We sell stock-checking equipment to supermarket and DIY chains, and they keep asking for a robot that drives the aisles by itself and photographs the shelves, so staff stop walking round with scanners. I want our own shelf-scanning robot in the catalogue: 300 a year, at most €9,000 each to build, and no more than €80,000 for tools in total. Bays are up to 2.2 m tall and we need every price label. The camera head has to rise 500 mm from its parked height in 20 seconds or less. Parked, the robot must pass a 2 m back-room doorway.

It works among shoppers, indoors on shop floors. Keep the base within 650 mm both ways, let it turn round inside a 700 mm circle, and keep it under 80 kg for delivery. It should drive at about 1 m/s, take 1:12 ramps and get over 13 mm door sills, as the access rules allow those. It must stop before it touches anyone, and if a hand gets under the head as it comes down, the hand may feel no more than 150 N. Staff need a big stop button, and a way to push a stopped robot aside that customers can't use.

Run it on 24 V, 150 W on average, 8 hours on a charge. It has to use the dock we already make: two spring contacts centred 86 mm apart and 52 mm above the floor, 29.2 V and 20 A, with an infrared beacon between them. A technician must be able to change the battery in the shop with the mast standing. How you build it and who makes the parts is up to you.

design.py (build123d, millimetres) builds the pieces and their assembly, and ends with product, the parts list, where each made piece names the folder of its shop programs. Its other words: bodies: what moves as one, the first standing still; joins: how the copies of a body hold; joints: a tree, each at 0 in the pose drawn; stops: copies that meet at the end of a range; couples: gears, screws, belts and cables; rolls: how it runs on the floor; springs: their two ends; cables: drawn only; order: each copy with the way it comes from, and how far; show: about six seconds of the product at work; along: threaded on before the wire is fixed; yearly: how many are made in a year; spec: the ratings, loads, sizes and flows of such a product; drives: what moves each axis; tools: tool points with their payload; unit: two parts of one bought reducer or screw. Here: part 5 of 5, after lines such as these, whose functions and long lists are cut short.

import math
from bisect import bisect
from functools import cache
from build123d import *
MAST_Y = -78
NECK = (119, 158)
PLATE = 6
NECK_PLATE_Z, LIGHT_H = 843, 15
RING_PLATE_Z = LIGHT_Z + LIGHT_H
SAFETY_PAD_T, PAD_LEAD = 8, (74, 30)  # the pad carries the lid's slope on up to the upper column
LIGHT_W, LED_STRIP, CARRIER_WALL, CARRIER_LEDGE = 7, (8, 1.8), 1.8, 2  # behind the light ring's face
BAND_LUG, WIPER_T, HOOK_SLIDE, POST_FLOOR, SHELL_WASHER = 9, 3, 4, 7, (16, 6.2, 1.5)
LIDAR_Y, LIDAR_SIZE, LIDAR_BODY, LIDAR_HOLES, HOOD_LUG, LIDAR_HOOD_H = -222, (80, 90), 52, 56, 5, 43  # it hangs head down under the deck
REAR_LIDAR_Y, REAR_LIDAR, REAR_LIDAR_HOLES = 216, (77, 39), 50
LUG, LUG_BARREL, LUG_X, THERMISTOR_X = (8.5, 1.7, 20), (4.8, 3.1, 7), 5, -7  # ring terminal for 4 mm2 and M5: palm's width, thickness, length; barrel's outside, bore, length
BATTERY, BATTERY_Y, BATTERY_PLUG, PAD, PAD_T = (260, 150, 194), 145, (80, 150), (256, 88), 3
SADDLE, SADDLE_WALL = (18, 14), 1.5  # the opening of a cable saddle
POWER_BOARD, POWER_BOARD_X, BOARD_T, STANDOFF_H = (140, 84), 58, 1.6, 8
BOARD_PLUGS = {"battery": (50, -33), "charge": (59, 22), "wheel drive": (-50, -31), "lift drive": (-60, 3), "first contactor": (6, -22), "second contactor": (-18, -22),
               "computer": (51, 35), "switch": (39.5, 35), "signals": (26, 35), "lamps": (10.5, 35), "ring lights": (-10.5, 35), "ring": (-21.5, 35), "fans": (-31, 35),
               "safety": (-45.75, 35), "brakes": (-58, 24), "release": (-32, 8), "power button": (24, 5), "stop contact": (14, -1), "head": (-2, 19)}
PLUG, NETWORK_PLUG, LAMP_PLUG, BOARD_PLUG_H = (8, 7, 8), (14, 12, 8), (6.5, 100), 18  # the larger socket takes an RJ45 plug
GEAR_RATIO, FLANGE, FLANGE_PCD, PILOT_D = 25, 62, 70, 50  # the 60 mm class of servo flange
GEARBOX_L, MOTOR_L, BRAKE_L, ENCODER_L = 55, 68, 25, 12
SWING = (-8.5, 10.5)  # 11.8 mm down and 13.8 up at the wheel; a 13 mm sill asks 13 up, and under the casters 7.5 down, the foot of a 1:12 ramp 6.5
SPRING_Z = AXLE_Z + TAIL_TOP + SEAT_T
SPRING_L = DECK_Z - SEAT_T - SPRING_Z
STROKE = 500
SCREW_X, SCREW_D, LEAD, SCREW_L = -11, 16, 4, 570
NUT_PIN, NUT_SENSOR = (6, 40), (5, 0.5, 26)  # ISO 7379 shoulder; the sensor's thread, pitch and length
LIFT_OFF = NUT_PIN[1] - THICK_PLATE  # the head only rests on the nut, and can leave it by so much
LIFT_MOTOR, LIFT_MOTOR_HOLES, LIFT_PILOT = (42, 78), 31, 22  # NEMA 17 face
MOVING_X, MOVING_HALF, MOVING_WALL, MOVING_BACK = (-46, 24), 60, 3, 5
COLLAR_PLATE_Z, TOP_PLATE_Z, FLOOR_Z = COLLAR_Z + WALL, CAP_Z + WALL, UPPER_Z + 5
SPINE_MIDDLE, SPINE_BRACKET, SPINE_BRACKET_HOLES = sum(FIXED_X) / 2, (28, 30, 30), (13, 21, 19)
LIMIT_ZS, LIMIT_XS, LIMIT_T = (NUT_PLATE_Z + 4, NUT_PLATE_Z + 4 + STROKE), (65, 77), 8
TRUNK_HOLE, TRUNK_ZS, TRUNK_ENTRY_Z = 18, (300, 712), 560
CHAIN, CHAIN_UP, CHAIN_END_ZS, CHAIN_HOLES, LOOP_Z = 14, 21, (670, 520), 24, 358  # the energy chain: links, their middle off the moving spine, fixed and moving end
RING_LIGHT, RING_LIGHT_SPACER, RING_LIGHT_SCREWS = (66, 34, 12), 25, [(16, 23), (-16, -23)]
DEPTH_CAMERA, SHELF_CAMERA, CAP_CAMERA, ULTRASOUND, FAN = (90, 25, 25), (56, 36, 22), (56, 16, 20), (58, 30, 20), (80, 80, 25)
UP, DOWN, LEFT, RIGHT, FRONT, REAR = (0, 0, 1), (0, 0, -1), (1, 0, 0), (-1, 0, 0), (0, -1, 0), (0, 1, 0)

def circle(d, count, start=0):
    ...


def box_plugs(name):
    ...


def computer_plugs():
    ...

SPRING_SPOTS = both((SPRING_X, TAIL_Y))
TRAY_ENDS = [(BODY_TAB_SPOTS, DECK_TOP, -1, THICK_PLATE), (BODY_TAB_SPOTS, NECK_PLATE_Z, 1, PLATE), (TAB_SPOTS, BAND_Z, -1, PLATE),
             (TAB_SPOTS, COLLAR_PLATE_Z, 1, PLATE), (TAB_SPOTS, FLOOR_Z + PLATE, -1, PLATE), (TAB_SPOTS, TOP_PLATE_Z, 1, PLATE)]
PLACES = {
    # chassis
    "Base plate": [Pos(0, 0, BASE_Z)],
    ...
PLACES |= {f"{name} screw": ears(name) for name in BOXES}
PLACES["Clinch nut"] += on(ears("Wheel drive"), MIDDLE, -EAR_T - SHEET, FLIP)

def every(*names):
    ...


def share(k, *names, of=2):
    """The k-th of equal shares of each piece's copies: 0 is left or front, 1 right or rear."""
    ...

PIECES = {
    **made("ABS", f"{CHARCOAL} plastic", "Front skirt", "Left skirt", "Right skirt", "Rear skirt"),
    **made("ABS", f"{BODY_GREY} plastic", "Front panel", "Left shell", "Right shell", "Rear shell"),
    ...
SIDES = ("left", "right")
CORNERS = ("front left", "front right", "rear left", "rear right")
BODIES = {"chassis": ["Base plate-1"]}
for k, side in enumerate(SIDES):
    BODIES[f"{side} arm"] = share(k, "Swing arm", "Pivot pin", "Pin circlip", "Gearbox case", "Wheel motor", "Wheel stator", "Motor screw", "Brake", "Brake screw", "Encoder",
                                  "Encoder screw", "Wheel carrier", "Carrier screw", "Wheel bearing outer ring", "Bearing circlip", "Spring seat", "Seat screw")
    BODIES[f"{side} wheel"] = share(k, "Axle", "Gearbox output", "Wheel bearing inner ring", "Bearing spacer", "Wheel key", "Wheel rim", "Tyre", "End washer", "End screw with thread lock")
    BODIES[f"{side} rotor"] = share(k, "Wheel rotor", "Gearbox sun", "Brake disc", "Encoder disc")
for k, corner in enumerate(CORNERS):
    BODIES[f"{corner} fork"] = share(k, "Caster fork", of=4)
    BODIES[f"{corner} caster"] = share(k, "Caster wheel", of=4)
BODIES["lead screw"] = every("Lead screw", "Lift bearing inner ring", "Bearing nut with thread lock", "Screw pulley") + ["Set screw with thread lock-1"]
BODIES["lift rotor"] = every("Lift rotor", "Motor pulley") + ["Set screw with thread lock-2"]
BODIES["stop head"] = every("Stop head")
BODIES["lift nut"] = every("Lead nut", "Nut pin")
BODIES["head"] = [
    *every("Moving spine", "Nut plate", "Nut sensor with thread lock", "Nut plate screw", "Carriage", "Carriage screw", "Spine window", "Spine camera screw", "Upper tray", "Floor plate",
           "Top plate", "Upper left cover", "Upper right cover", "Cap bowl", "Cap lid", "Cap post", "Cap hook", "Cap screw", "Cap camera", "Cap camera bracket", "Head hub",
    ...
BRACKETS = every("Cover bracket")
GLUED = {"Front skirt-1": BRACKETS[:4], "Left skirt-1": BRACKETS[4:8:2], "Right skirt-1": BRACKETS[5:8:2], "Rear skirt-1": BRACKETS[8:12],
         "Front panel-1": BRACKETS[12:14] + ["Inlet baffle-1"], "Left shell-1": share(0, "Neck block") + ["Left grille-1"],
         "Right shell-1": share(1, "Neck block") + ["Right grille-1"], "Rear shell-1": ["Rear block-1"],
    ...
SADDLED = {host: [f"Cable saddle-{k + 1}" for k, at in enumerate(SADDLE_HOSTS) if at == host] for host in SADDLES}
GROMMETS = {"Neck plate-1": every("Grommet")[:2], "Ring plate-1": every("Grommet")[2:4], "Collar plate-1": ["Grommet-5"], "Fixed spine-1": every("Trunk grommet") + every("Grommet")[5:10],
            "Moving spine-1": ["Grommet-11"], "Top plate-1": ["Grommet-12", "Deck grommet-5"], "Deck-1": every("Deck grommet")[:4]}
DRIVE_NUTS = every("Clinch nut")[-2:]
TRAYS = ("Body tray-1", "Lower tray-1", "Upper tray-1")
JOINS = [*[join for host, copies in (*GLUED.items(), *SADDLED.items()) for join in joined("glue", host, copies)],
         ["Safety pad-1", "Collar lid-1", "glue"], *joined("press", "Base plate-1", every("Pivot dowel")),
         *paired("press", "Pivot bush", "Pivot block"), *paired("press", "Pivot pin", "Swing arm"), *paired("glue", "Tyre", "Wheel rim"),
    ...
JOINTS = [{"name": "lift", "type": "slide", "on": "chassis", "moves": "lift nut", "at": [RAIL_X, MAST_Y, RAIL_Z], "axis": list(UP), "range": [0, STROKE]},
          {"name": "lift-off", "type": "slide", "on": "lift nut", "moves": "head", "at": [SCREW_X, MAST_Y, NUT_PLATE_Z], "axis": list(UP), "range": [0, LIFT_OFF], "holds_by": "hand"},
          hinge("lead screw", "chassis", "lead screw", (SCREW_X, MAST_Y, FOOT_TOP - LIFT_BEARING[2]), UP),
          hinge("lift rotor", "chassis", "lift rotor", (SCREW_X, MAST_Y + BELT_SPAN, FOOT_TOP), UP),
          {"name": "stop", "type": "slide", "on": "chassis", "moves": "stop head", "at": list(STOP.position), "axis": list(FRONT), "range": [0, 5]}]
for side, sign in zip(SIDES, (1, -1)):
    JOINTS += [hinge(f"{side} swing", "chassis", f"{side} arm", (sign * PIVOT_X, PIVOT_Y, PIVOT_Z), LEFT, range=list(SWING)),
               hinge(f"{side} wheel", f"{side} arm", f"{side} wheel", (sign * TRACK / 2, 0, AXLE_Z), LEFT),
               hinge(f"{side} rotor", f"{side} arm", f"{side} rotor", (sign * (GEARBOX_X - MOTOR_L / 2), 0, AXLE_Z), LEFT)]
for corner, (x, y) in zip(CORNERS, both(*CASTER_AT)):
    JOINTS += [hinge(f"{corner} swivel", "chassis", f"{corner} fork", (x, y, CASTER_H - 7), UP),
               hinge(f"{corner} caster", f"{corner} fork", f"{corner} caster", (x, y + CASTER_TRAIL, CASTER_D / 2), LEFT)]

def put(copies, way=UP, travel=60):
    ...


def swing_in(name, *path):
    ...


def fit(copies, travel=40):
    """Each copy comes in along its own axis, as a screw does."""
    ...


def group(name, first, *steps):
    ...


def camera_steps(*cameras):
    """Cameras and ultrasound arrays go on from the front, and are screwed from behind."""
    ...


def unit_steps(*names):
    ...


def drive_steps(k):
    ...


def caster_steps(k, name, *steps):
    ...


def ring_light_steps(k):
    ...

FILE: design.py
def shelf_lidar_steps(k):
    name = f"shelf lidar {k + 1}"
    return group(name, f"Lidar bracket-{k + 1}", fit(share(k, "Shelf lidar")), fit(share(k, "Shelf lidar screw"))) + put(f"@{name}", UP, 70) + fit(share(k, "Lidar bracket screw"), 20)


def drop_sensor_steps(k):
    return fit(share(k, "Drop sensor"), 25) + fit(share(k, "Drop sensor screw"), 25)


def tray_steps(k, *cameras):
    lamps = fit(share(k - 1, "Lamp board")) + fit(share(k - 1, "Lamp screw")) if k else []
    own = (ring_light_steps(1), fit(every("Cover post")) + fit(every("Cover post screw"), 15), [])[k]
    return group(f"tray {k + 1}", TRAYS[k], fit(share(k, "Clinch nut", of=3), 8), camera_steps(*cameras), lamps, own, fit(SADDLED.get(TRAYS[k], []), 20))


def stand_steps(k, camera, *steps):
    return group(f"stand {k + 1}", f"Camera stand-{k + 1}", camera_steps(camera), *steps) + put(f"@stand {k + 1}") + fit(share(k, "Stand screw", of=4), 20)


def fan_steps(k):
    return fit(share(k, "Fan frame", "Fan rotor")) + fit(share(k, "Fan guard")) + fit(share(k, "Fan screw"))


def sensor_steps(bracket, camera, k):
    name = camera.lower()
    return group(name, bracket, camera_steps(camera)) + put(f"@{name}", UP, 70) + fit(share(k, "Sensor bracket screw", of=5), 20)


def glued(host, way):
    """A cover with all that is bonded into it, as a group of the cover's name."""
    return group(host[:-2].lower(), host, *[put(copy, way, 40) for copy in GLUED[host]])


def bracket_screws(host):
    return fit([copy for bracket in GLUED[host] if bracket in BRACKETS for copy in share(BRACKETS.index(bracket), "Bracket screw", of=len(BRACKETS))], 20)


def skirt_steps(host, way):
    return glued(host, -Vector(way)) + put(f"@{host[:-2].lower()}", way, 250) + bracket_screws(host)


def nutted(bracket, k, way):
    """A bracket goes in with its clinch nut."""
    return group(bracket.lower(), bracket, fit([f"Shell nut-{k + 1}"], 8)) + put(f"@{bracket.lower()}", way)


def tray_screws(end):
    return fit(share(end, "Tray screw", of=len(TRAY_ENDS)), 20)


MAST_STEPS = group(
    "mast", "Mast foot-1", *[put(share(k, "Lift bearing outer ring", "Lift bearing inner ring")) for k in (0, 1)], put("Bearing retainer-1"), fit(every("Retainer screw")),
    put(every("Lift buffer")[:2]), put("Fixed spine-1"), fit(every("Spine screw")), fit(GROMMETS["Fixed spine-1"], 10), fit(every("Rail")), fit(every("Rail screw")),
    # the rails are screwed down against their shoulders, the carriages run on from their transport strips, and only then is the moving spine screwed to them
    put(every("Carriage")[::2], UP, 950), put(every("Carriage")[1::2], UP, 590),
    group("slide", "Moving spine-1", put("Shelf camera-7", RIGHT, 90), fit(every("Spine camera screw")), put("Spine window-1", RIGHT), fit(every("Spine window screw")),
          fit(GROMMETS["Moving spine-1"], 10), put(SADDLED["Moving spine-1"], DOWN, 110), fit(["Chain end-2"]), fit(every("Moving chain screw")),
          group("spindle", "Nut plate-1", put(every("Lead screw", "Lead nut"), DOWN, 600), fit(every("Nut pin"), 20), fit(every("Nut sensor with thread lock"), 20)),
          put("@spindle", DOWN, 600), fit(every("Nut plate screw"))),
    swing_in("@slide", (0, 0, 65), (-150, 0, 0)), fit(every("Carriage screw"), 90), fit(every("Bearing nut with thread lock")),
    fit(every("Chain spacer")), fit(["Chain end-1"]), fit(every("Fixed chain screw")),
    fit(every("Spine bracket")), fit(every("Spine bracket screw")), fit(["Lift buffer-3"], 20), fit(every("Limit switch")), fit(every("Limit switch screw")),
    unit_steps("Lift drive", "Safety controller"))
HEAD_STEPS = group(
    "head", "Top plate-1", put("Cap bowl-1", DOWN, 80), fit(GROMMETS["Top plate-1"], 10),
    tray_steps(2, "Shelf camera-5", "Shelf camera-6"), put("@tray 3", DOWN), tray_screws(5), put("Floor plate-1", DOWN), tray_screws(4),
    glued("Upper left cover-1", RIGHT), put("@upper left cover", LEFT, 170), glued("Upper right cover-1", LEFT), put("@upper right cover", RIGHT, 170), fit(every("Rib screw")[4:]),
    *[sensor_steps(f"Cap camera bracket-{k + 1}", f"Cap camera-{k + 1}", k + 2) for k in range(3)],
    shelf_lidar_steps(1), unit_steps("Head hub", "Radio"))
ORDER = [
    {"put": ["Base plate-1"]}, *put(every("Lower post")), *fit(every("Lower post screw")), *put(every("Droop buffer")),
    *put(every("Pivot dowel")), *put(SADDLED["Base plate-1"]), *drop_sensor_steps(1), *unit_steps("Inertial unit"), *put("Rear lidar-1"), *fit(every("Rear lidar screw")),
    *group("contacts", "Contact block-1", put(every("Charge contact", "Dock sensor"), FRONT), fit(every("Contact screw")), fit(every("Contact thermistor")),
           fit(every("Charge lug")), fit(every("Lug screw with thread lock"))), *put("@contacts"), *fit(every("Block screw")),
    *drive_steps(0), *drive_steps(1),
    *caster_steps(0, "front casters", put(every("Drop bracket")), fit(every("Drop bracket screw"), 12), drop_sensor_steps(0)),
    *caster_steps(1, "rear casters"), *fit(every("Caster plate screw"), 120), *put("Lidar hood-1", UP, 100), *fit(every("Lidar hood screw")),
    *put("Battery tray-1", UP, 100), *fit(every("Battery tray screw")), *put("Battery pad-1"),
    *put(every("Wheel spring")),
    *group("deck", "Deck-1", put(every("Dowel")), fit(GROMMETS["Deck-1"], 10), put("Lidar-1", DOWN), fit(every("Lidar screw")),
           MAST_STEPS, put("@mast"), fit(every("Foot bolt")), put("Screw pulley-1", DOWN), fit(["Set screw with thread lock-1"], 12),
           group("lift motor", "Lift motor-1", put("Lift rotor-1", DOWN), put("Motor plate-1", DOWN), fit(every("Lift motor screw")), put("Motor pulley-1", DOWN),
                 fit(["Set screw with thread lock-2"], 10)), put("@lift motor", UP, 100),
           [{"put": ["Lift belt-1"], "in_place": "wound"}],  # the endless belt is slipped over the pulleys with the motor slid forward
           fit(every("Motor plate screw")), put(every("Spring guide", "Bump post"), DOWN), fit(every("Guide screw", "Bump post screw")), fit(every("Bump buffer")),
           tray_steps(0, "Shelf camera-2"), put("@tray 1", RIGHT), tray_screws(0),
           put("Belt guard-1", DOWN), fit(every("Belt guard screw")), put(SADDLED["Deck-1"], DOWN)),
    *put("@deck", UP, 100), *fit(every("Deck screw")), *[step for k in range(4) for step in nutted(BRACKETS[14 + k], k, UP)],
    *fit(every("Bracket screw")[28:], 20),
    *group("electronics", "Electronics tray-1", put(every("Board standoff"), DOWN, 20), fit(DRIVE_NUTS, 8), put("Battery cushion-1", DOWN, 120), put("Power board-1"), fit(every("Board screw")),
           unit_steps("Wheel drive", "Contactor"), put(SADDLED["Electronics tray-1"])),
    *put("@electronics", UP, 120), *fit(every("Hood screw")), *unit_steps("Network switch"), *put(every("Damper")), *put("Computer-1"), *fit(every("Computer screw")),
    *stand_steps(0, "Depth camera-1", fit(every("Speaker spacer")), fit(every("Speaker")), fit(every("Speaker screw"))), *stand_steps(1, "Depth camera-2", fan_steps(0)),
    *stand_steps(2, "Shelf camera-1", fan_steps(1), ring_light_steps(0)),
    *group("neck", "Neck plate-1", fit(GROMMETS["Neck plate-1"], 10), put("Stop bracket-1", DOWN), fit(every("Stop bracket screw"), 15),
           put(every("Stop button", "Stop head"), REAR), put("Stop nut-1", FRONT, 40),
           put(every("Reset button", "Power button", "Release switch"), REAR), put(every("Reset nut", "Power nut", "Release nut"), FRONT, 30),
           fit(every("Neck post", "Neck peg")), fit(every("Neck post screw"))),
    *put("@neck", UP, 900), *fit(every("Neck plate screw")), *tray_screws(1),
    *put("Left neck collar-1", LEFT, 150), *put("Right neck collar-1", RIGHT, 150), *fit(every("Neck screw")),
    *put("Left pocket flap-1", LEFT), *put("Right pocket flap-1", RIGHT), *fit(every("Flap screw")),
    *glued("Ring carrier-1", UP), *put("@ring carrier", UP, 760), *put("Light ring-1", UP, 760),
    *group("lower column", "Ring plate-1", fit(GROMMETS["Ring plate-1"], 10), put("Foot band-1"), tray_steps(1, "Shelf camera-3", "Shelf camera-4"), put("@tray 2"), tray_screws(2), stand_steps(3, "Depth camera-3")),
    *put("@lower column", UP, 760), *fit(every("Stack screw")),
    *glued("Lower left cover-1", RIGHT), *swing_in("@lower left cover", (0, 0, 16), (170, 0, 0)),
    *group("collar", "Collar plate-1", put("Collar bowl-1", DOWN, 80), put("Cover rib-2", DOWN), fit(every("Rib screw")[1:4:2]), fit(GROMMETS["Collar plate-1"], 10)),
    *put("@collar", UP, 400), *fit(share(0, "Spine top screw") + every("Rib screw")[0:4:2]), *tray_screws(3),
    *sensor_steps("Ultrasound bracket-1", "Ultrasound array-1", 0), *sensor_steps("Ultrasound bracket-2", "Ultrasound array-2", 1),
    *shelf_lidar_steps(0),
    *glued("Collar lid-1", DOWN), *put("@collar lid", UP, 400), *fit(every("Collar post screw"), 90), *put("Safety pad-1", UP, 320),
    *HEAD_STEPS, *put("@head", UP, 320), *fit(share(1, "Spine top screw")),
    *glued("Cap lid-1", DOWN), *swing_in("@cap lid", (0, HOOK_SLIDE, 0), (0, 0, 100)), *fit(every("Cap screw")),
    # the lower right cover, the battery and the body's covers go on last, and so come off for service with the column standing
    *glued("Lower right cover-1", LEFT), *put("@lower right cover", RIGHT, 170), *fit(every("Cover screw")),
    *put("Battery-1", REAR, 220), *put("Battery stop-1", REAR), *fit(every("Battery stop screw"), 15),
    *skirt_steps("Front skirt-1", FRONT), *skirt_steps("Left skirt-1", LEFT), *skirt_steps("Right skirt-1", RIGHT), *skirt_steps("Rear skirt-1", REAR),
    *glued("Front panel-1", REAR), *swing_in("@front panel", (0, 0, 48), (0, -200, 0)),
    *[{"put": every("Bracket screw")[k:k + 2], "path": [[0, 0, 20], [0, 60, 0], [side * 150, 0, 0]]} for k, side in ((24, 1), (26, -1))],
    *glued("Left shell-1", RIGHT), *put("@left shell", LEFT, 300), *glued("Right shell-1", LEFT), *put("@right shell", RIGHT, 300),
    *fit(every("Shell washer")[:2]), *fit(every("Shell screw")[:2]),
    *[{"put": copies, "path": [[0, 0, -90], [0, 200, 0]]} for copies in (every("Shell washer")[5:], every("Neck block screw"))],
    *glued("Rear shell-1", FRONT), *put("@rear shell", REAR, 300), *fit(every("Shell washer")[2:5]), *fit(every("Shell screw")[2:] + every("Rear screw"))]


def plug(name, copy, point, way, length=0.5):
    """Where a lead leaves a part, as a straight run."""
    return [(PLACES[name][copy - 1] * Pos(Vector(point) + Vector(way) * out)).position for out in (0, length)]


def port(name, k, copy=1):
    x, y, z = (computer_plugs() if name == "Computer" else box_plugs(name))[k]
    return plug(name, copy, (x, y, z + PLUG[2] / 2), UP)


def terminal(name, side=0):
    """A plug on the power board; side takes one of the two leads that share it."""
    x, y = BOARD_PLUGS[name]
    return plug("Power board", 1, (x + 2.5 * side, y, BOARD_T), UP, BOARD_PLUG_H)


def lead(name, copy=1):
    return plug(name, copy, *LEADS[name])


def saddle(copy, across=0, up=0):
    """A straight run through a cable saddle."""
    return [(PLACES["Cable saddle"][copy - 1] * Pos(across, y, SADDLE_WALL + SADDLE[1] / 2 + up)).position for y in (-3, 3)]


def bush(name, copy, x=0, y=0, depth=6):
    """A straight run through a grommet."""
    return [(PLACES[name][copy - 1] * Pos(x, y, z)).position for z in (1, -depth)]


def neck(side, x, y):
    """A straight run through the front (0) or rear (1) grommets of ring plate and neck plate."""
    return bush("Grommet", 3 + side, x, y, RING_PLATE_Z + PLATE - NECK_PLATE_Z)


def loop(out=0, aside=0):
    """The energy chain's loop, from its fixed to its moving leg, at a distance outside its middle."""
    middle, radius = (SPINE_MIDDLE + SCREW_X) / 2, (SPINE_MIDDLE - SCREW_X) / 2
    return [*[(middle + x, LOOP_Y + aside, LOOP_Z + radius - z) for x, z in circle(2 * (radius + out) / math.cos(math.radians(15)), 12, 15)[:6]], "head"]


def chain(out, aside=0):
    """A lead's way out of the fixed spine, through the energy chain, and into the moving spine; aside is toward the chain's rear."""
    ys = (MAST_Y + MOVING_HALF / 2, LOOP_Y + aside)
    return [*[(SPINE_MIDDLE + out, y, TRUNK_ZS[1] + aside) for y in ys], *loop(out, aside), *[(SCREW_X - out, y, TRUNK_ENTRY_Z + aside) for y in reversed(ys)]]


def cable(d, finish, start, end, *way, on="chassis"):
    """A cable from plug to plug, by corners and straight runs, bent to three diameters. A body's name among these carries all that follows."""
    def beyond(a, b):
        return b + (b - a).normalized() * BEND_ROOM * d

    path = [(on, start[0]), (on, beyond(*start))]
    for item in (*way, beyond(*end), end[0]):
        if isinstance(item, str):
            on = item
        elif isinstance(item, list):
            near, far = sorted(item, key=lambda point: (point - path[-1][1]).length)
            path += [(on, beyond(far, near)), (on, beyond(near, far))]
        else:
            path.append((on, Vector(item)))
    legs = [b - a for (_, a), (_, b) in zip(path, path[1:])]
    needs = [0, *[3 * d * math.tan(math.radians(a.get_angle(b)) / 2) + 0.2 for a, b in zip(legs, legs[1:])], 0]
    shares = [min(1, 0.99 * leg.length / (a + b)) for leg, a, b in zip(legs, needs, needs[1:])]
    through = [(*path[0], legs[0])]
    for k, (body, point) in enumerate(path[1:-1]):
        reach = needs[k + 1] * min(shares[k:k + 2])
        through += [(body, point - legs[k].normalized() * reach, legs[k]), (body, point + legs[k + 1].normalized() * reach, legs[k + 1])][:1 + (reach > 0.25)]
    through.append((*path[-1], legs[-1]))
    return {"d": d, "finish": finish, "through": [[body, [round(v, 2) for v in point], [round(v, 3) for v in way.normalized()]] for body, point, way in through]}


LEADS = {"Battery": ((BATTERY_PLUG[0], -BATTERY[1] / 2 - 12, BATTERY_PLUG[1]), FRONT), "Wheel motor": ((0, 36, 18 - MOTOR_L), REAR, 15), "Brake": ((8, 21.5, 14), REAR, 18),
         "Encoder": ((0, 20, 7), REAR, 18), "Chain end": ((0, -10, CHAIN_UP), REAR), "Lift motor": ((0, 0, -LIFT_MOTOR[1]), DOWN), "Limit switch": ((14, 0, LIMIT_T / 2), LEFT),
         "Nut sensor with thread lock": ((0, 0, NUT_SENSOR[2]), UP), "Safety pad": ((*PAD_LEAD, 0), DOWN),
         "Charge lug": ((LUG[2] - LUG[0] / 2, 0, LUG_BARREL[0] / 2), LEFT), "Contact thermistor": ((0, 0, 5), UP),
         "Dock sensor": ((0, 0, -24), DOWN), "Shelf lidar": ((23, 0, 4), LEFT), "Depth camera": ((0, 0, -4), DOWN),
         "Shelf camera": ((0, SHELF_CAMERA[1] / 2 + 4, 10), REAR), "Cap camera": ((CAP_CAMERA[0] / 2 + 5, 0, 10), LEFT), "Ultrasound array": ((0, ULTRASOUND[1] / 2 + 4, 8), REAR),
         "Fan frame": ((0, -FAN[1] / 2, 6), FRONT), "Speaker": ((0, -20, -16), FRONT), "Stop button": ((-10, 0, -34), RIGHT),
         **dict.fromkeys(("Reset button", "Power button", "Release switch"), ((0, 0, -26), DOWN)),
         "Lamp board": ((*LAMP_PLUG, BOARD_T + 2), REAR), "Ring light": ((RING_LIGHT[0] / 2, 0, 4), LEFT), "LED strip": ((3, NECK[1] - LIGHT_W - 2.2, 0), FRONT)}
GAUGE_LEAD = [point + Vector(13, 0) for point in lead("Battery")]
SCANNER_LEADS = [plug("Lidar", 1, (x, LIDAR_SIZE[0] / 2 + 5, 16), REAR) for x in (-12, 12)]
REAR_LIDAR_LEADS = [plug("Rear lidar", 1, (x, REAR_LIDAR[0] / 2 + 5, 8), REAR) for x in (-8, 8)]
THERMISTOR_INPUTS = [[point + Vector(x, 0) for point in lead("Battery")] for x in (-10, -14)]
STOP_CONTACT_LEAD = plug("Stop button", 1, (-10, 0, -27), RIGHT)
# The trunk, the head's supply and the nut sensor's lead leave the fixed spine, run through the energy chain behind the mast, and enter the moving spine.
LOOP_Y, BEND_ROOM = MAST_Y + MOVING_HALF + CHAIN_UP, 3.3  # a cable runs straight for so many diameters up to a corner
POWER, SIGNAL, NETWORK, MOTOR, SAFE = "black rubber", "grey plastic", "blue plastic", "orange plastic", "yellow plastic"
CABLES = [
    # battery, contactors, charge contacts and the supply of each unit
    cable(8, POWER, lead("Battery"), terminal("battery"), (97, 35, 331)),
    cable(3, SIGNAL, GAUGE_LEAD, port("Computer", 6), (113, 31, 298)),
    cable(8, POWER, terminal("first contactor"), port("Contactor", 0, 1), (101, 92, 359), (217, 115, 307)),
    cable(8, POWER, terminal("second contactor"), port("Contactor", 0, 2), (218, 124, 345)),
    cable(7, POWER, terminal("wheel drive"), port("Wheel drive", 0), (-12, 104, 367)),
    cable(5, POWER, terminal("lift drive"), port("Lift drive", 0), (139, -37, 366)),
    cable(5, "red plastic", lead("Charge lug", 1), terminal("charge", 1), (6, -226, 84), (6, -200, 44), saddle(1, 6, -3), saddle(2, 6, -3), (57, -97, 123), (86, -106, 180), saddle(4, 6, -3),
          saddle(6, 6, -3), (95, 2, 192), bush("Deck grommet", 1, 7, -7), (103, 34, 255), (161, 108, 324)),
    cable(5, POWER, lead("Charge lug", 2), terminal("charge", -1), (-6, -226, 84), (-6, -200, 44), saddle(1, -6, -3), saddle(2, -6, -3), (63, -92, 142), saddle(4, -1, 3), saddle(6, -1, 3),
          (88, 0, 188), bush("Deck grommet", 1, 0, -10), (107, 31, 267), (120, 89, 363), (115, 127, 345)),
    cable(2, SIGNAL, lead("Contact thermistor", 1), THERMISTOR_INPUTS[0], (13, -216, 74), saddle(1, 1.5, -3), saddle(2, 1.5, -3), (72, -93, 128), saddle(4, 6, 3), (114, -8, 177),
          bush("Deck grommet", 1, 3, 4), (77, 34, 224)),
    cable(2, SIGNAL, lead("Contact thermistor", 2), THERMISTOR_INPUTS[1], (-8, -205, 59), saddle(1, -1.5, -3), saddle(2, -1.5, -3), (-1, -99, 66), saddle(4, -6, 3), (91, -6, 176),
          bush("Deck grommet", 1, -4, 2.5), (76, 35, 220)),
    cable(5, POWER, terminal("computer"), port("Computer", 15), (131, 124, 345)),
    cable(4, POWER, terminal("switch"), port("Network switch", 0), (69, 162, 355), (33, 124, 355), (6, 90, 346), (-74, 82, 320), saddle(10, 6, -3), (-126, 82, 316)),
    cable(5, POWER, terminal("safety"), port("Safety controller", 17), (141, -47, 463)),
    # wheel motors, brakes and encoders, each with a loop from the deck to its arm
    cable(6, MOTOR, port("Wheel drive", 1), lead("Wheel motor", 1), (-49, 71, 368), (-50, 66, 342), saddle(11, 5, 3), saddle(12, 5, 3), (108, 61, 322),
          bush("Deck grommet", 1, 10, 2), (95, 8, 181), saddle(6, 5, 3), (82, -40, 151), "left arm"),
    cable(4, SIGNAL, port("Wheel drive", 2), lead("Encoder", 1), (-38, 80, 357), saddle(11, -1, 3), saddle(12, -1, 3), (65, 63, 323), bush("Deck grommet", 1, -10, 0),
          (83, 14, 187), saddle(6, -6, 3), (42, -24, 142), "left arm"),
    cable(3, POWER, terminal("brakes", 1), lead("Brake", 1), (22, 88, 344), (22, 88, 325), saddle(12, 6, -4), (93, 61, 318), bush("Deck grommet", 1, -7, 7), (83, 23, 194),
          saddle(6, -1, -3), (72, -41, 182), "left arm"),
    cable(6, MOTOR, port("Wheel drive", 7), lead("Wheel motor", 2), (-97, 73, 363), bush("Deck grommet", 2, -10, 0), saddle(7, -5, 3), (-62, -44, 181), "right arm"),
    cable(4, SIGNAL, port("Wheel drive", 6), lead("Encoder", 2), (-97, 78, 357), bush("Deck grommet", 2, 7, -7), saddle(7, 6, 3), (-69, -40, 175), "right arm"),
    cable(3, POWER, terminal("brakes", -1), lead("Brake", 2), (-34, 74, 341), (-88, 48, 296), bush("Deck grommet", 2, 0, -10), saddle(7, 1, 3), (-82, -33, 177), "right arm"),
    cable(3, SIGNAL, port("Wheel drive", 3), port("Computer", 5), (-58, 83, 354), saddle(11, -6, 3), saddle(12, -6, 3), (87, 29, 307)),
    # lift motor and limit switches
    cable(6, MOTOR, port("Lift drive", 1), lead("Lift motor"), (141, -32, 357)),
    cable(3, SAFE, lead("Limit switch", 1), port("Safety controller", 0), (107, -15, 307), (119, -18, 356)),
    cable(3, SIGNAL, lead("Limit switch", 2), port("Lift drive", 3), (97, -19, 770), bush("Grommet", 7, 2, 4), (86, -35, 779), (88, -36, 370), bush("Grommet", 9, 4, 0),
          (132, -77, 363)),
    cable(3, SIGNAL, port("Computer", 12), port("Lift drive", 4)),
    # the safety controller's inputs and outputs, and the buttons
    cable(4, SAFE, lead("Stop button"), port("Safety controller", 4), bush("Grommet", 7, 0, 0), (90, -54, 744), bush("Grommet", 10, 0, -4), (138, -73, 557)),
    cable(3, SAFE, lead("Reset button"), port("Safety controller", 3), bush("Grommet", 7, 4, -2), (89, -56, 777), (89, -73, 606), bush("Grommet", 10, 4, 0), (138, -77, 558)),
    cable(3, SAFE, lead("Safety pad"), port("Safety controller", 1), bush("Grommet", 5, 0, 4), (89, -75, 1180), (89, -78, 603), bush("Grommet", 10, 0, 4), (135, -81, 550)),
    cable(3, SAFE, port("Safety controller", 2), lead("Nut sensor with thread lock"), (135, -77, 553), bush("Grommet", 10, -4, 0), (80, -73, 631), *chain(4), (-12, -25, 541),
          saddle(21, 0, -3)),
    cable(4, SAFE, SCANNER_LEADS[0], port("Safety controller", 6), saddle(8, 0, 0), bush("Deck grommet", 3, 0, 10), (139, -115, 429)),
    cable(4, SAFE, REAR_LIDAR_LEADS[0], port("Safety controller", 9), saddle(3, 0, -3), (63, 40, 150), bush("Deck grommet", 1, 2, 10), (113, -40, 412), (139, -57, 481)),
    cable(3, SAFE, port("Drop sensor", 0, 1), port("Safety controller", 7), (124, -147, 187), bush("Deck grommet", 3, -7, 7), (133, -104, 467)),
    cable(3, SAFE, port("Drop sensor", 0, 2), port("Safety controller", 12), saddle(9, 5, 0), (34, -148, 197), saddle(8, 5, 0), bush("Deck grommet", 3, -10, 0),
          (132, -137, 257), (134, -120, 394)),
    cable(3, SAFE, port("Drop sensor", 0, 3), port("Safety controller", 13), (42, 190, 59), saddle(3, 6, -3), (65, 32, 180), bush("Deck grommet", 1, 0, 0), (84, 17, 240),
          (140, -76, 456)),
    cable(3, SAFE, port("Drop sensor", 0, 4), port("Safety controller", 14), (-23, 178, 56), saddle(3, 0, 3), (68, 24, 190), bush("Deck grommet", 1, -7, -7), (136, -74, 441)),
    cable(4, SAFE, port("Wheel drive", 4), port("Safety controller", 11), (-60, 99, 358), (-43, 90, 325), saddle(11, 0, -3), saddle(12, 0, -3), (72, 72, 328), (100, -19, 435),
          (138, -52, 495)),
    cable(4, SAFE, port("Wheel drive", 5), port("Safety controller", 5), (-75, 97, 374), (44, 70, 394), (144, -39, 515)),
    cable(4, SAFE, port("Lift drive", 2), port("Safety controller", 8), (143, -82, 463)),
    cable(3, SAFE, port("Safety controller", 15), port("Contactor", 1, 1), (145, -53, 466), (198, 122, 318)),
    cable(3, SAFE, port("Safety controller", 16), port("Contactor", 1, 2), (143, -64, 480), (204, 130, 312)),
    cable(3, SIGNAL, port("Safety controller", 10), port("Computer", 13), (125, -45, 368)),
    cable(3, SIGNAL, lead("Release switch"), terminal("release"), bush("Grommet", 7, -4, 2), (89, -48, 754), (89, -62, 346), bush("Grommet", 9, 0, 4), (106, -29, 334),
          (73, 84, 344)),
    cable(3, SAFE, STOP_CONTACT_LEAD, terminal("stop contact"), (43, -4, 786), bush("Grommet", 7, 2, -5), (72, -65, 714), (74, -57, 351), bush("Grommet", 9, -4, 0), (129, -47, 325),
          (87, 99, 333)),
    cable(3, SIGNAL, lead("Power button"), terminal("power button"), (21, 19, 773), bush("Grommet", 7, -2, -4), (83, -32, 758), (83, -34, 377), bush("Grommet", 9, 0, -4),
          (82, 68, 341)),
    # the energy chain, the trunk to the head, and the head's supply
    cable(CHAIN, POWER, lead("Chain end", 1), lead("Chain end", 2), *loop()),
    cable(7, POWER, port("Network switch", 2), port("Head hub", 3), (-60, 2, 280), bush("Trunk grommet", 1), (66, -49, 327), (64, -48, 676), *chain(-2), (13, -45, 585),
          (13, -45, 1541), bush("Deck grommet", 5, 0, 8), (17, -34, 1640)),
    cable(4, POWER, terminal("head"), port("Head hub", 8), (116, 131, 330), (132, -84, 329), bush("Grommet", 8, 0, 4), (84, -112, 351), (74, -84, 716), *chain(3, 3.9), (-14, -44, 600),
          (-20, -46, 1500), bush("Deck grommet", 5, -8, 0), (53, -49, 1632)),
    # the network
    cable(5, NETWORK, port("Computer", 7), port("Network switch", 1), (94, 54, 315), saddle(12, -6, -3), saddle(11, -6, -3), saddle(10, -6, -3)),
    cable(5, NETWORK, SCANNER_LEADS[1], port("Network switch", 9), saddle(9, -5, 0), bush("Deck grommet", 4, 0, 0), (-164, -132, 226), (-164, -26, 273)),
    cable(5, NETWORK, REAR_LIDAR_LEADS[1], port("Network switch", 3), saddle(3, -6, -3), (-34, 68, 98), bush("Deck grommet", 2, 0, 10), (-147, 29, 271)),
    cable(5, NETWORK, lead("Shelf camera", 1), port("Network switch", 8), (-166, -47, 489), (-164, -21, 304)),
    cable(5, NETWORK, lead("Shelf camera", 2), port("Network switch", 6), (-97, -49, 686), saddle(17, -6, 3), saddle(16, -6, 3), (-151, -20, 308)),
    cable(5, NETWORK, lead("Shelf camera", 3), port("Network switch", 7), (-71, -95, 1047), (-75, -121, 1047), saddle(19, 0, 0), neck(0, -4, 0), saddle(15, -6, 3),
          saddle(14, -6, 3), saddle(13, -6, 3), (-92, -112, 354), (-94, -77, 336)),
    cable(5, NETWORK, lead("Shelf camera", 4), port("Network switch", 4), (-73, -40, 1042), saddle(20, 0, 0), neck(1, 0, -4), saddle(18, 0, 3), saddle(17, 0, 3),
          saddle(16, 0, 3)),
    # the computer's own sensors
    cable(4, SIGNAL, lead("Depth camera", 1), port("Computer", 0), (89, -169, 365)),
    cable(4, SIGNAL, lead("Depth camera", 2), port("Computer", 1), (88, -174, 382)),
    cable(4, SIGNAL, lead("Depth camera", 3), port("Computer", 8), (-31, -151, 1084), neck(0, 3, -3), saddle(15, 6, 3), saddle(14, 6, 3), saddle(13, 6, 3), (-36, -167, 351),
          (86, -171, 312)),
    cable(3, SIGNAL, lead("Ultrasound array", 1), port("Computer", 2), (104, -110, 1277), bush("Grommet", 5, 4, 0), (89, -83, 1184), (89, -107, 365),
          bush("Grommet", 8, -4, 0)),
    cable(3, SIGNAL, lead("Ultrasound array", 2), port("Computer", 3), (-54, -146, 1274), (27, -146, 1229), bush("Grommet", 5, 0, -4), (86, -78, 1169), (87, -95, 349),
          bush("Grommet", 8, 0, -4)),
    cable(3, SIGNAL, lead("Shelf lidar", 1), port("Computer", 4), (-49, -10, 1238), (28, -10, 1229), bush("Grommet", 5, -4, 0), (84, -82, 1164), (89, -98, 350),
          bush("Grommet", 8, 4, 0), (110, -89, 327)),
    cable(3, SIGNAL, port("Inertial unit", 0), port("Computer", 10), saddle(4, -6, -3), (138, -135, 195), bush("Deck grommet", 3, 10, 0), (149, -77, 298)),
    cable(3, SIGNAL, lead("Dock sensor"), port("Computer", 11), saddle(1, 0, 3), saddle(2, 0, 3), (32, -98, 105), saddle(8, -5, 0), (120, -138, 195),
          bush("Deck grommet", 3, 0, -10), (156, -83, 293)),
    # speaker, lamps, light ring and fans
    cable(3, SIGNAL, lead("Speaker"), port("Computer", 9), (88, -168, 317)),
    cable(4, SIGNAL, terminal("signals"), port("Computer", 14), (87, 96, 347)),
    cable(3, POWER, lead("Lamp board", 1), terminal("lamps", 1), (-96, -151, 1167), (-88, -159, 1162), saddle(19, -6, 3), (-76, -125, 923), neck(0, 3, 3), saddle(15, 0, 3),
          saddle(14, 0, 3), saddle(13, 0, 3), (-60, -112, 367), (-55, -4, 359)),

    cable(3, POWER, lead("Lamp board", 2), terminal("lamps", -1), (-109, -47, 1165), (-75, -49, 1080), saddle(20, -6, 3), neck(1, -3, 3), (-74, -29, 816), saddle(18, 0, -3),
          saddle(17, 0, -3), saddle(16, 0, -3), (-64, -28, 365), (42, 131, 344)),
    cable(3, POWER, lead("Ring light", 1), terminal("ring lights", 1), (-184, -120, 438), (-175, -45, 406), saddle(10, 0, 3), (-15, 100, 351)),
    cable(3, POWER, lead("Ring light", 2), terminal("ring lights", -1), saddle(14, -6, -3), saddle(13, -6, -3), (-58, -114, 362), (-56, -18, 347), (11, 136, 344)),
    cable(3, POWER, lead("LED strip"), terminal("ring"), bush("Grommet", 2, 3, 3), saddle(18, 6, 3), saddle(17, 6, 3), saddle(16, 6, 3), (2, 98, 367)),
    cable(3, POWER, lead("Fan frame", 1), terminal("fans", 1), (-131, -185, 316), (-133, 73, 317), saddle(10, 0, -3), (-38, 90, 335), (8, 135, 351)),
    cable(3, POWER, lead("Fan frame", 2), terminal("fans", -1), (-163, -32, 310), saddle(10, 6, 3), (-42, 92, 347), (13, 162, 353)),
    # in the head
    cable(5, NETWORK, lead("Shelf camera", 5), port("Head hub", 4), (-73, -41, 1453), bush("Grommet", 12, 3, -3), (27, -22, 1642), on="head"),
    cable(5, NETWORK, lead("Shelf camera", 6), port("Head hub", 5), (-90, -60, 1503), (-102, -32, 1573), bush("Grommet", 12, 3, 3), (-38, -16, 1610), (20, -8, 1633),
          on="head"),
    cable(5, NETWORK, lead("Shelf camera", 7), port("Head hub", 1), (14, -78, 1077), (14, -66, 1539), bush("Deck grommet", 5, 0, -8), (27, -61, 1634), on="head"),
    cable(3, POWER, lead("Lamp board", 3), port("Head hub", 9), (-102, -124, 1557), (-84, -73, 1560), bush("Grommet", 12, -3, -3), (-65, -21, 1613), (40, -21, 1629),
          on="head"),
    cable(3, POWER, lead("Lamp board", 4), port("Head hub", 10), (-101, -18, 1568), bush("Grommet", 12, -3, 3), (-69, -21, 1616), (43, -20, 1633), on="head"),
    cable(3, SIGNAL, lead("Cap camera", 1), port("Head hub", 6), on="head"),
    cable(3, SIGNAL, lead("Cap camera", 2), port("Head hub", 7), (82, -68, 1628), on="head"),
    cable(3, SIGNAL, lead("Cap camera", 3), port("Head hub", 0), (-91, -171, 1611), on="head"),
    cable(3, SIGNAL, lead("Shelf lidar", 2), port("Head hub", 2), on="head"),
    cable(3, SIGNAL, port("Radio", 0), port("Head hub", 11), (62, 5, 1628), on="head"),
]
product = {
    "name": "Retail shelf-scanning robot",
    "yearly": 300,
    "pieces": PIECES,
    "bodies": BODIES,
    "joins": JOINS,
    "joints": JOINTS,
    "stops": [{"joint": "lift", "at": 0, "between": ["Nut plate-1", "Lift buffer-1"]}, {"joint": "lift", "at": STROKE, "between": ["Nut plate-1", "Lift buffer-3"]},
              {"joint": "lift-off", "at": 0, "between": ["Nut plate-1", "Lead nut-1"]}, {"joint": "lift-off", "at": LIFT_OFF, "between": ["Nut plate-1", "Nut pin-1"]},
              {"joint": "stop", "at": 5, "between": ["Stop head-1", "Stop button-1"]},
              *[{"joint": f"{side} swing", "at": at, "between": share(k, *names)} for k, side in enumerate(SIDES)
                for at, names in zip(SWING, (("Swing arm", "Droop buffer"), ("Swing arm", "Bump buffer")))]],
    "couples": [{"follows": "lead screw", "drive": "lift", "ratio": -360 / LEAD, "between": ["Lead screw-1", "Lead nut-1"], "unit": True},
                {"follows": "lift rotor", "drive": "lead screw", "between": ["Motor pulley-1", "Screw pulley-1"], "belt": "Lift belt-1"},
                *[{"follows": f"{side} rotor", "drive": f"{side} wheel", "ratio": GEAR_RATIO, "between": share(k, "Gearbox sun", "Gearbox output"), "unit": True}
                  for k, side in enumerate(SIDES)]],
    "springs": [{"copy": f"Wheel spring-{k + 1}", "from": [f"{side} arm", [*SPRING_SPOTS[k], SPRING_Z]], "to": ["chassis", [*SPRING_SPOTS[k], SPRING_Z + SPRING_L]]}
                for k, side in enumerate(SIDES)],
    # The wheels' torques are what motor and gearbox give. It is driven at 0.5 m/s2 at most, backward at 0.15 m/s, and on slopes up to 1:12.
    "drives": [{"joint": "lift", "by": ["Lift motor-1", "Lift rotor-1"], "rated": 400, "peak": 800, "speed": 30},
               *[{"joint": f"{side} wheel", "by": share(k, "Wheel stator", "Wheel rotor"), "rated": 5, "peak": 12, "speed": 630, "brake": True} for k, side in enumerate(SIDES)]],
    "tools": [{"on": "Top plate-1", "at": [0, MAST_Y, TOP_PLATE_Z + PLATE], "payload_kg": 0}],  # it carries nothing but its own sensors
    "rolls": {"along": list(FRONT), "wheels": [*[[f"{side} wheel", f"Tyre-{k + 1}"] for k, side in enumerate(SIDES)],
                                              *[[f"{corner} caster", f"Caster wheel-{k + 1}"] for k, corner in enumerate(CORNERS)]]},
    # Rails, all from the 25.6 V 50 Ah battery (40 A) through the power board. The power button switches all but charge and reserve, so the robot also charges when it is off.
    #   drive    F1 30 A, then two 50 A contactors in series (8 mm cables, 6 mm2); 14 A rated, 23 A peak. The first and relay K1 fill the drives through 22 ohms; after 0.5 s
    #            the second closes and K1 drops, so either contactor alone isolates. Wheel drive (7 mm cable, 4 mm2), and behind F6 10 A the lift drive (5 mm, 1.5 mm2)
    #   logic    F2 10 A; 6.4 A with the next three rails. Computer (5 mm, 2.1 A), and through it 5 V for what hangs on its USB plugs
    #   network  F4 3 A; 0.8 A. Switch (4 mm); its Ethernet cables power the four lower shelf cameras. The 7 mm trunk to the head carries data only
    #   head     F8 2 A; 1.2 A. Head hub (4 mm, 0.75 mm2, through the energy chain), and from it the three upper shelf cameras, upper lamps, cap cameras, shelf lidar and radio
    #   aux      F3 4 A; 2.3 A. Safety controller (5 mm) with its sensors, coils, brakes and the drives' logic; both fans; lower lamps and ring lights (Q3); light ring (Q4)
    #   reserve  F7 1 A; 0.55 A. Both brakes, through the stop button's third contact and the release switch. The computer shuts down at 10% of charge, which leaves hours of it
    #   charge   29.2 V 20 A from the dock's contacts (ring lugs, 5 mm, 4 mm2), through F5 25 A and an ideal diode. The docked robot takes 3 A, so the battery fills in 3 hours.
    #            The battery's protection board reads a thermistor in each contact (2 mm), and stops the charge at 70 C
    # Wheel drive: motors on plugs 1 and 7 (6 mm, 9 A peak each), encoders on 2 and 6, the computer's bus on 3, encoder outputs to the safety controller on 4,
    #   logic supply and both channels of safe torque off on 5.
    # Lift drive: motor and its encoder on plug 1 (6 mm, 5 A peak), logic supply, safe torque off and the lower switch's signal on 2, the upper switch on 3, the bus on 4.
    #   The lead screw holds the head without a brake. Both drives keep their logic supply with the contactors open, so encoders and odometry run through every stop.
    # Brakes: 0.3 A each from the power board (3 mm), opened by an output of the safety controller, or for as long as the release switch is held round by its key,
    #   which also takes the drives' torque off. With the stop button pressed, neither can open them.
    # Safety controller: lower limit switch on plug 0, pad 1, nut sensor 2, reset button 3, two contacts of the stop button 4, wheel drive 5, scanner 6, drop sensors 7 and 12 to 14,
    #   lift drive 8, rear lidar 9, the computer 10, wheel speeds 11, each contactor's coil and mirror contact 15 and 16, supply, K1, brake output and release 17.
    #   Emergency stop: the stop button takes the drives' torque off, opens K1 and both contactors and closes the brakes. They stay so until it is twisted out and reset is pressed;
    #     a welded contactor bars the reset.
    #   Protective stop: something in the scanner's warning field, 2 m ahead, slows the robot to 0.4 m/s. In the protective field (1 m at full speed, 0.4 m at 0.4 m/s) or that of
    #     the rear lidar, the motors stop it at 0.8 m/s2, in 0.76 or 0.16 m with the response time; then the torque goes off and the brakes close, while the contactors stay in.
    #     It drives on by itself when the field has been clear for 2 s. Only wheel speeds that miss this ramp bring an emergency stop.
    #   A drop sensor takes the torque off and closes the brakes at once, 0.42 m with the response time; the robot may then back away by itself.
    # The lift can't crush: the nut only pushes, so what lies under the upper column bears no more than the head's weight, about 110 N. The pad there trips at 25 N,
    #   and the nut sensor as soon as the nut leaves the head; either cuts the lift within 5 mm of the nut's 32 mm of free travel, and only the way up is then allowed.
    # Computer: depth cameras on plugs 0, 1 and 8, ultrasound 2 and 3, lower shelf lidar 4, drives' buses 5 and 12, battery gauge 6, network 7, speaker 9, inertial unit 10,
    #   dock sensor 11, safety controller 13, lamp signals and the dock's voltage 14.
    # Head hub: cap cameras on plugs 0, 6 and 7, shelf cameras 1, 4 and 5, upper shelf lidar 2, trunk 3, supply 8, upper lamps 9 and 10, radio 11.
    # Every lead is tied into the saddles that it passes, and leads that run together are laced every 100 mm.
    "cables": CABLES,
    "order": ORDER,
    "show": [{"move": {"lift": STROKE}, "seconds": 1.8}, {"light": True, "seconds": 0.4}, {"move": {"roll": 900}, "seconds": 2.6}, {"move": {"lift": 0}, "seconds": 1.4}],
    "spec": {"size": [564, 564, 1682], "grams": 70000, "volts": 24, "watts": 150, "run_hours": 8},
}
